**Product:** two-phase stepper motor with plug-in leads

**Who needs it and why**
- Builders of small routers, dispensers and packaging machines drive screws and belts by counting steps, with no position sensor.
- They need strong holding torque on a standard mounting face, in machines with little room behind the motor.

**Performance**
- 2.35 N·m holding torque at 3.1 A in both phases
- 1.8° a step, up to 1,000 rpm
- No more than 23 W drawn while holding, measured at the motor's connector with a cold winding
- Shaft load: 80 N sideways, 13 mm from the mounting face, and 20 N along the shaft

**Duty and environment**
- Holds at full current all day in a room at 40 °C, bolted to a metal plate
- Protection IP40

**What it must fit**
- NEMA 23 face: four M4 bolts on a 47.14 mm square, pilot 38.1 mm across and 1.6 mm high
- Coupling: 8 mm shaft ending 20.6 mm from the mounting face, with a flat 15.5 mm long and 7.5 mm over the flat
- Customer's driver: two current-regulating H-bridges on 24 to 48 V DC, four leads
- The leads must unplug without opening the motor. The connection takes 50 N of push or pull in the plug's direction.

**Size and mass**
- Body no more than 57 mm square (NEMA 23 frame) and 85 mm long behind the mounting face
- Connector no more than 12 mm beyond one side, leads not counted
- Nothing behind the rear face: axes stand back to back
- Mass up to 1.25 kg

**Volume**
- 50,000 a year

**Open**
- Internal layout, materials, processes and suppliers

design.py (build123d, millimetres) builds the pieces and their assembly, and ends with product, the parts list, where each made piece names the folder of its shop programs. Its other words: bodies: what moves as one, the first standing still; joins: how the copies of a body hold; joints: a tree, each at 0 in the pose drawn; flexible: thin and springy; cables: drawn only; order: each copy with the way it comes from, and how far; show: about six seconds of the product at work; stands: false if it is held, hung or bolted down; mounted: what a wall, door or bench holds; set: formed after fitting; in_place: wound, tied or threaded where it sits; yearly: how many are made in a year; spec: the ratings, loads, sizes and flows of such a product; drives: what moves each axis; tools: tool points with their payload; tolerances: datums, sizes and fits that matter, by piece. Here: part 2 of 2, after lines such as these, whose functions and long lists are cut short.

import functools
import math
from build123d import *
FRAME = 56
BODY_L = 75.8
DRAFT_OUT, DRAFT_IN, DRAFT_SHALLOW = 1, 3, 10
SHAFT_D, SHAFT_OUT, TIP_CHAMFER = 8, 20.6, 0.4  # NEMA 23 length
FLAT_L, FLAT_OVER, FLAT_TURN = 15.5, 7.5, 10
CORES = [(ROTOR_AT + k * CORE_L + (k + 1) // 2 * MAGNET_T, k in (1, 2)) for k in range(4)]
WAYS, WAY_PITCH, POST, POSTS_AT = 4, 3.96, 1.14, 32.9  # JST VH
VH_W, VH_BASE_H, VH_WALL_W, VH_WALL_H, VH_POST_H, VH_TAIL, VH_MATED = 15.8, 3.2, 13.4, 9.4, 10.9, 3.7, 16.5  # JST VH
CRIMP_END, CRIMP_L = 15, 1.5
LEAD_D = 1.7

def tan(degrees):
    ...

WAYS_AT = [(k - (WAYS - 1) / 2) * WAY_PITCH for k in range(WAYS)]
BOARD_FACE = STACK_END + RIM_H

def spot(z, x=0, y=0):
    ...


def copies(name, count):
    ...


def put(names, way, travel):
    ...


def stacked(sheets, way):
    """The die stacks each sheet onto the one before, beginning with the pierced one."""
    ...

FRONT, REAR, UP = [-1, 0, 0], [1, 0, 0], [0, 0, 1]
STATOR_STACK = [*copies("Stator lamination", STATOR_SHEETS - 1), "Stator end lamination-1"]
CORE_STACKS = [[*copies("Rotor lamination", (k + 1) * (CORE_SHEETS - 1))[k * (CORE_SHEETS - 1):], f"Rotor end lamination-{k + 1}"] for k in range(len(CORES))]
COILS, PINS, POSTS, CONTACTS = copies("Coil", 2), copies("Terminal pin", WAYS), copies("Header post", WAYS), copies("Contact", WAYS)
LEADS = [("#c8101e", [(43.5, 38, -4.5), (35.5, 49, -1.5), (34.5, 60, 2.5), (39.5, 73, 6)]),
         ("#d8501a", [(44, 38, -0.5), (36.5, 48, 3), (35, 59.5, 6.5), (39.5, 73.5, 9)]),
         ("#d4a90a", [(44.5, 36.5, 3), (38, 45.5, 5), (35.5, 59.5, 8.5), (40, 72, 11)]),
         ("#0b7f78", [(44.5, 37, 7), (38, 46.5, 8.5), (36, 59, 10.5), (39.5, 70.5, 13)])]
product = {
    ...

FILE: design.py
    "drives": [{"joint": "shaft", "by": [STATOR_STACK[14], CORE_STACKS[0][11]], "rated": 2.35, "peak": 2.35, "speed": 6000, "brake": False}],
    "tools": [{"on": "Shaft-1", "at": spot(FLAT_L / 2 - SHAFT_OUT), "payload_kg": 8}],
    # Supply: an outside driver on 24 to 48 V DC with two current-regulating H-bridges; the machine's stop button cuts that driver.
    #   Phase A (Coil-1), 3.1 A, 1.16 ohm, 3.6 V: orange lead, way 2, pin 1, poles 8, 6 (reversed), 4, 2 (reversed), pin 3, way 4, blue-green lead.
    #   Phase B (Coil-2), 3.1 A, 1.16 ohm, 3.6 V: red lead, way 1, pin 2, poles 1, 7 (reversed), 5, 3 (reversed), pin 4, way 3, yellow lead.
    # Leads are 22 AWG, contacts bear 7 A, the header 10 A, the board's tracks 3.5 A. There is no brake, encoder, sensor or fan.
    # Each lead is gripped by its contact's insulation crimp. The leads run on to the driver, and are drawn cut short
    "cables": [{"d": LEAD_D, "finish": f"{colour} plastic",
                "through": [["frame", spot(BOARD_FACE - CRIMP_END + CRIMP_L, POSTS_AT, y), FRONT], ["frame", spot(BOARD_FACE - VH_MATED, POSTS_AT, y), FRONT], *[["frame", spot(*p)] for p in way]]}
               for y, (colour, way) in zip(WAYS_AT, LEADS)],
    "order": [
        {"group": "terminals", "steps": [{"put": ["Terminal insulator-1"]}, put(PINS, REAR, 10)]},  # they leave the mould as one
        {"group": "stator", "steps": [
            # The stack leaves the die interlocked; it is painted outside, honed and washed as one
            *stacked(STATOR_STACK, FRONT), put("Insulator-1", FRONT, 35), put("@terminals", REAR, 35),
            # The winder ties each phase off on its two pins; an iron solders the wraps from the side, and varnish for 155 C is trickled into the slots to carry the heat
            *[{"put": [name], "in_place": "wound"} for name in COILS],
            # The pegs take the board 1.6 before the pins reach it; they are staked, and then the pins are soldered
            {"group": "board", "steps": [{"put": ["Junction board-1"]}, put(["Header-1", *POSTS], FRONT, 10)]}, put("@board", REAR, 20)]},
        *[{"group": f"core {k + 1}", "steps": stacked(CORE_STACKS[k], REAR if over else FRONT)} for k, (_, over) in enumerate(CORES)],
        {"group": "rotor", "steps": [
            # Cores and magnets slide up to the collar, and cure with all tongues on one flank of the keyway
            {"put": ["Shaft-1"]}, *[put(name, REAR, 70) for name in ("@core 1", "Magnet-1", "@core 2", "@core 3", "Magnet-2", "@core 4")],
            # The rotor, not yet magnetic, is ground between the shaft's centres and washed before its bearings go on
            put("Spacer-1", REAR, 20), put(["Bearing inner ring-1", "Bearing outer ring-1"], FRONT, 40), put(["Bearing inner ring-2", "Bearing outer ring-2"], REAR, 20)]},
        {"group": "harness", "steps": [{"put": ["Plug-1"]}, put(CONTACTS, FRONT, 20)]},
        {"put": ["Rear bell-1"]}, put("Connector holder-1", [-1, -tan(DRAFT_OUT), 0], 20),
        *[put(name, FRONT, 20) for name in ("Insulating film-1", "Wave washer-1", "Shim-1", "@stator")],
        # The rotor goes in between centres, the rear one reaching through the rear bell's hole
        put("@rotor", FRONT, 80), put("Front bell-1", FRONT, 40), put(copies("Tie screw", 4), FRONT, 80),
        # The holder's studs are staked through its mouth. A fixture with two opposed coils magnetises the closed motor: north, south, south, north
        put("Label-1", UP, 10), put("@harness", FRONT, 15),
    ],
    "show": [{"move": {"shaft": 90}, "seconds": 0.8}, {"move": {"shaft": 180}, "seconds": 0.8}, {"move": {"shaft": -180}, "seconds": 1.4},
             {"move": {"shaft": 720}, "seconds": 3, "steady": True}],
    "stands": False, "mounted": ["Front bell-1"],  # in use four M4 bolts hold the flange to a metal plate, which also takes the heat
    "spec": {"size": [BODY_L + SHAFT_OUT, None, FRAME], "grams": 1100, "mates": [["Front bell-1", "NEMA 23"]], "volts": 24, "watts": 23, "ip": 40,
             "loads": [{"on": "Shaft-1", "newtons": 80, "way": [0, 0, -1], "at": spot(FLAT_L / 2 - SHAFT_OUT)},
                       {"on": "Shaft-1", "newtons": 20, "way": REAR, "at": spot(-SHAFT_OUT)}, {"joint": "shaft", "newton_metres": 2.35}]},
}
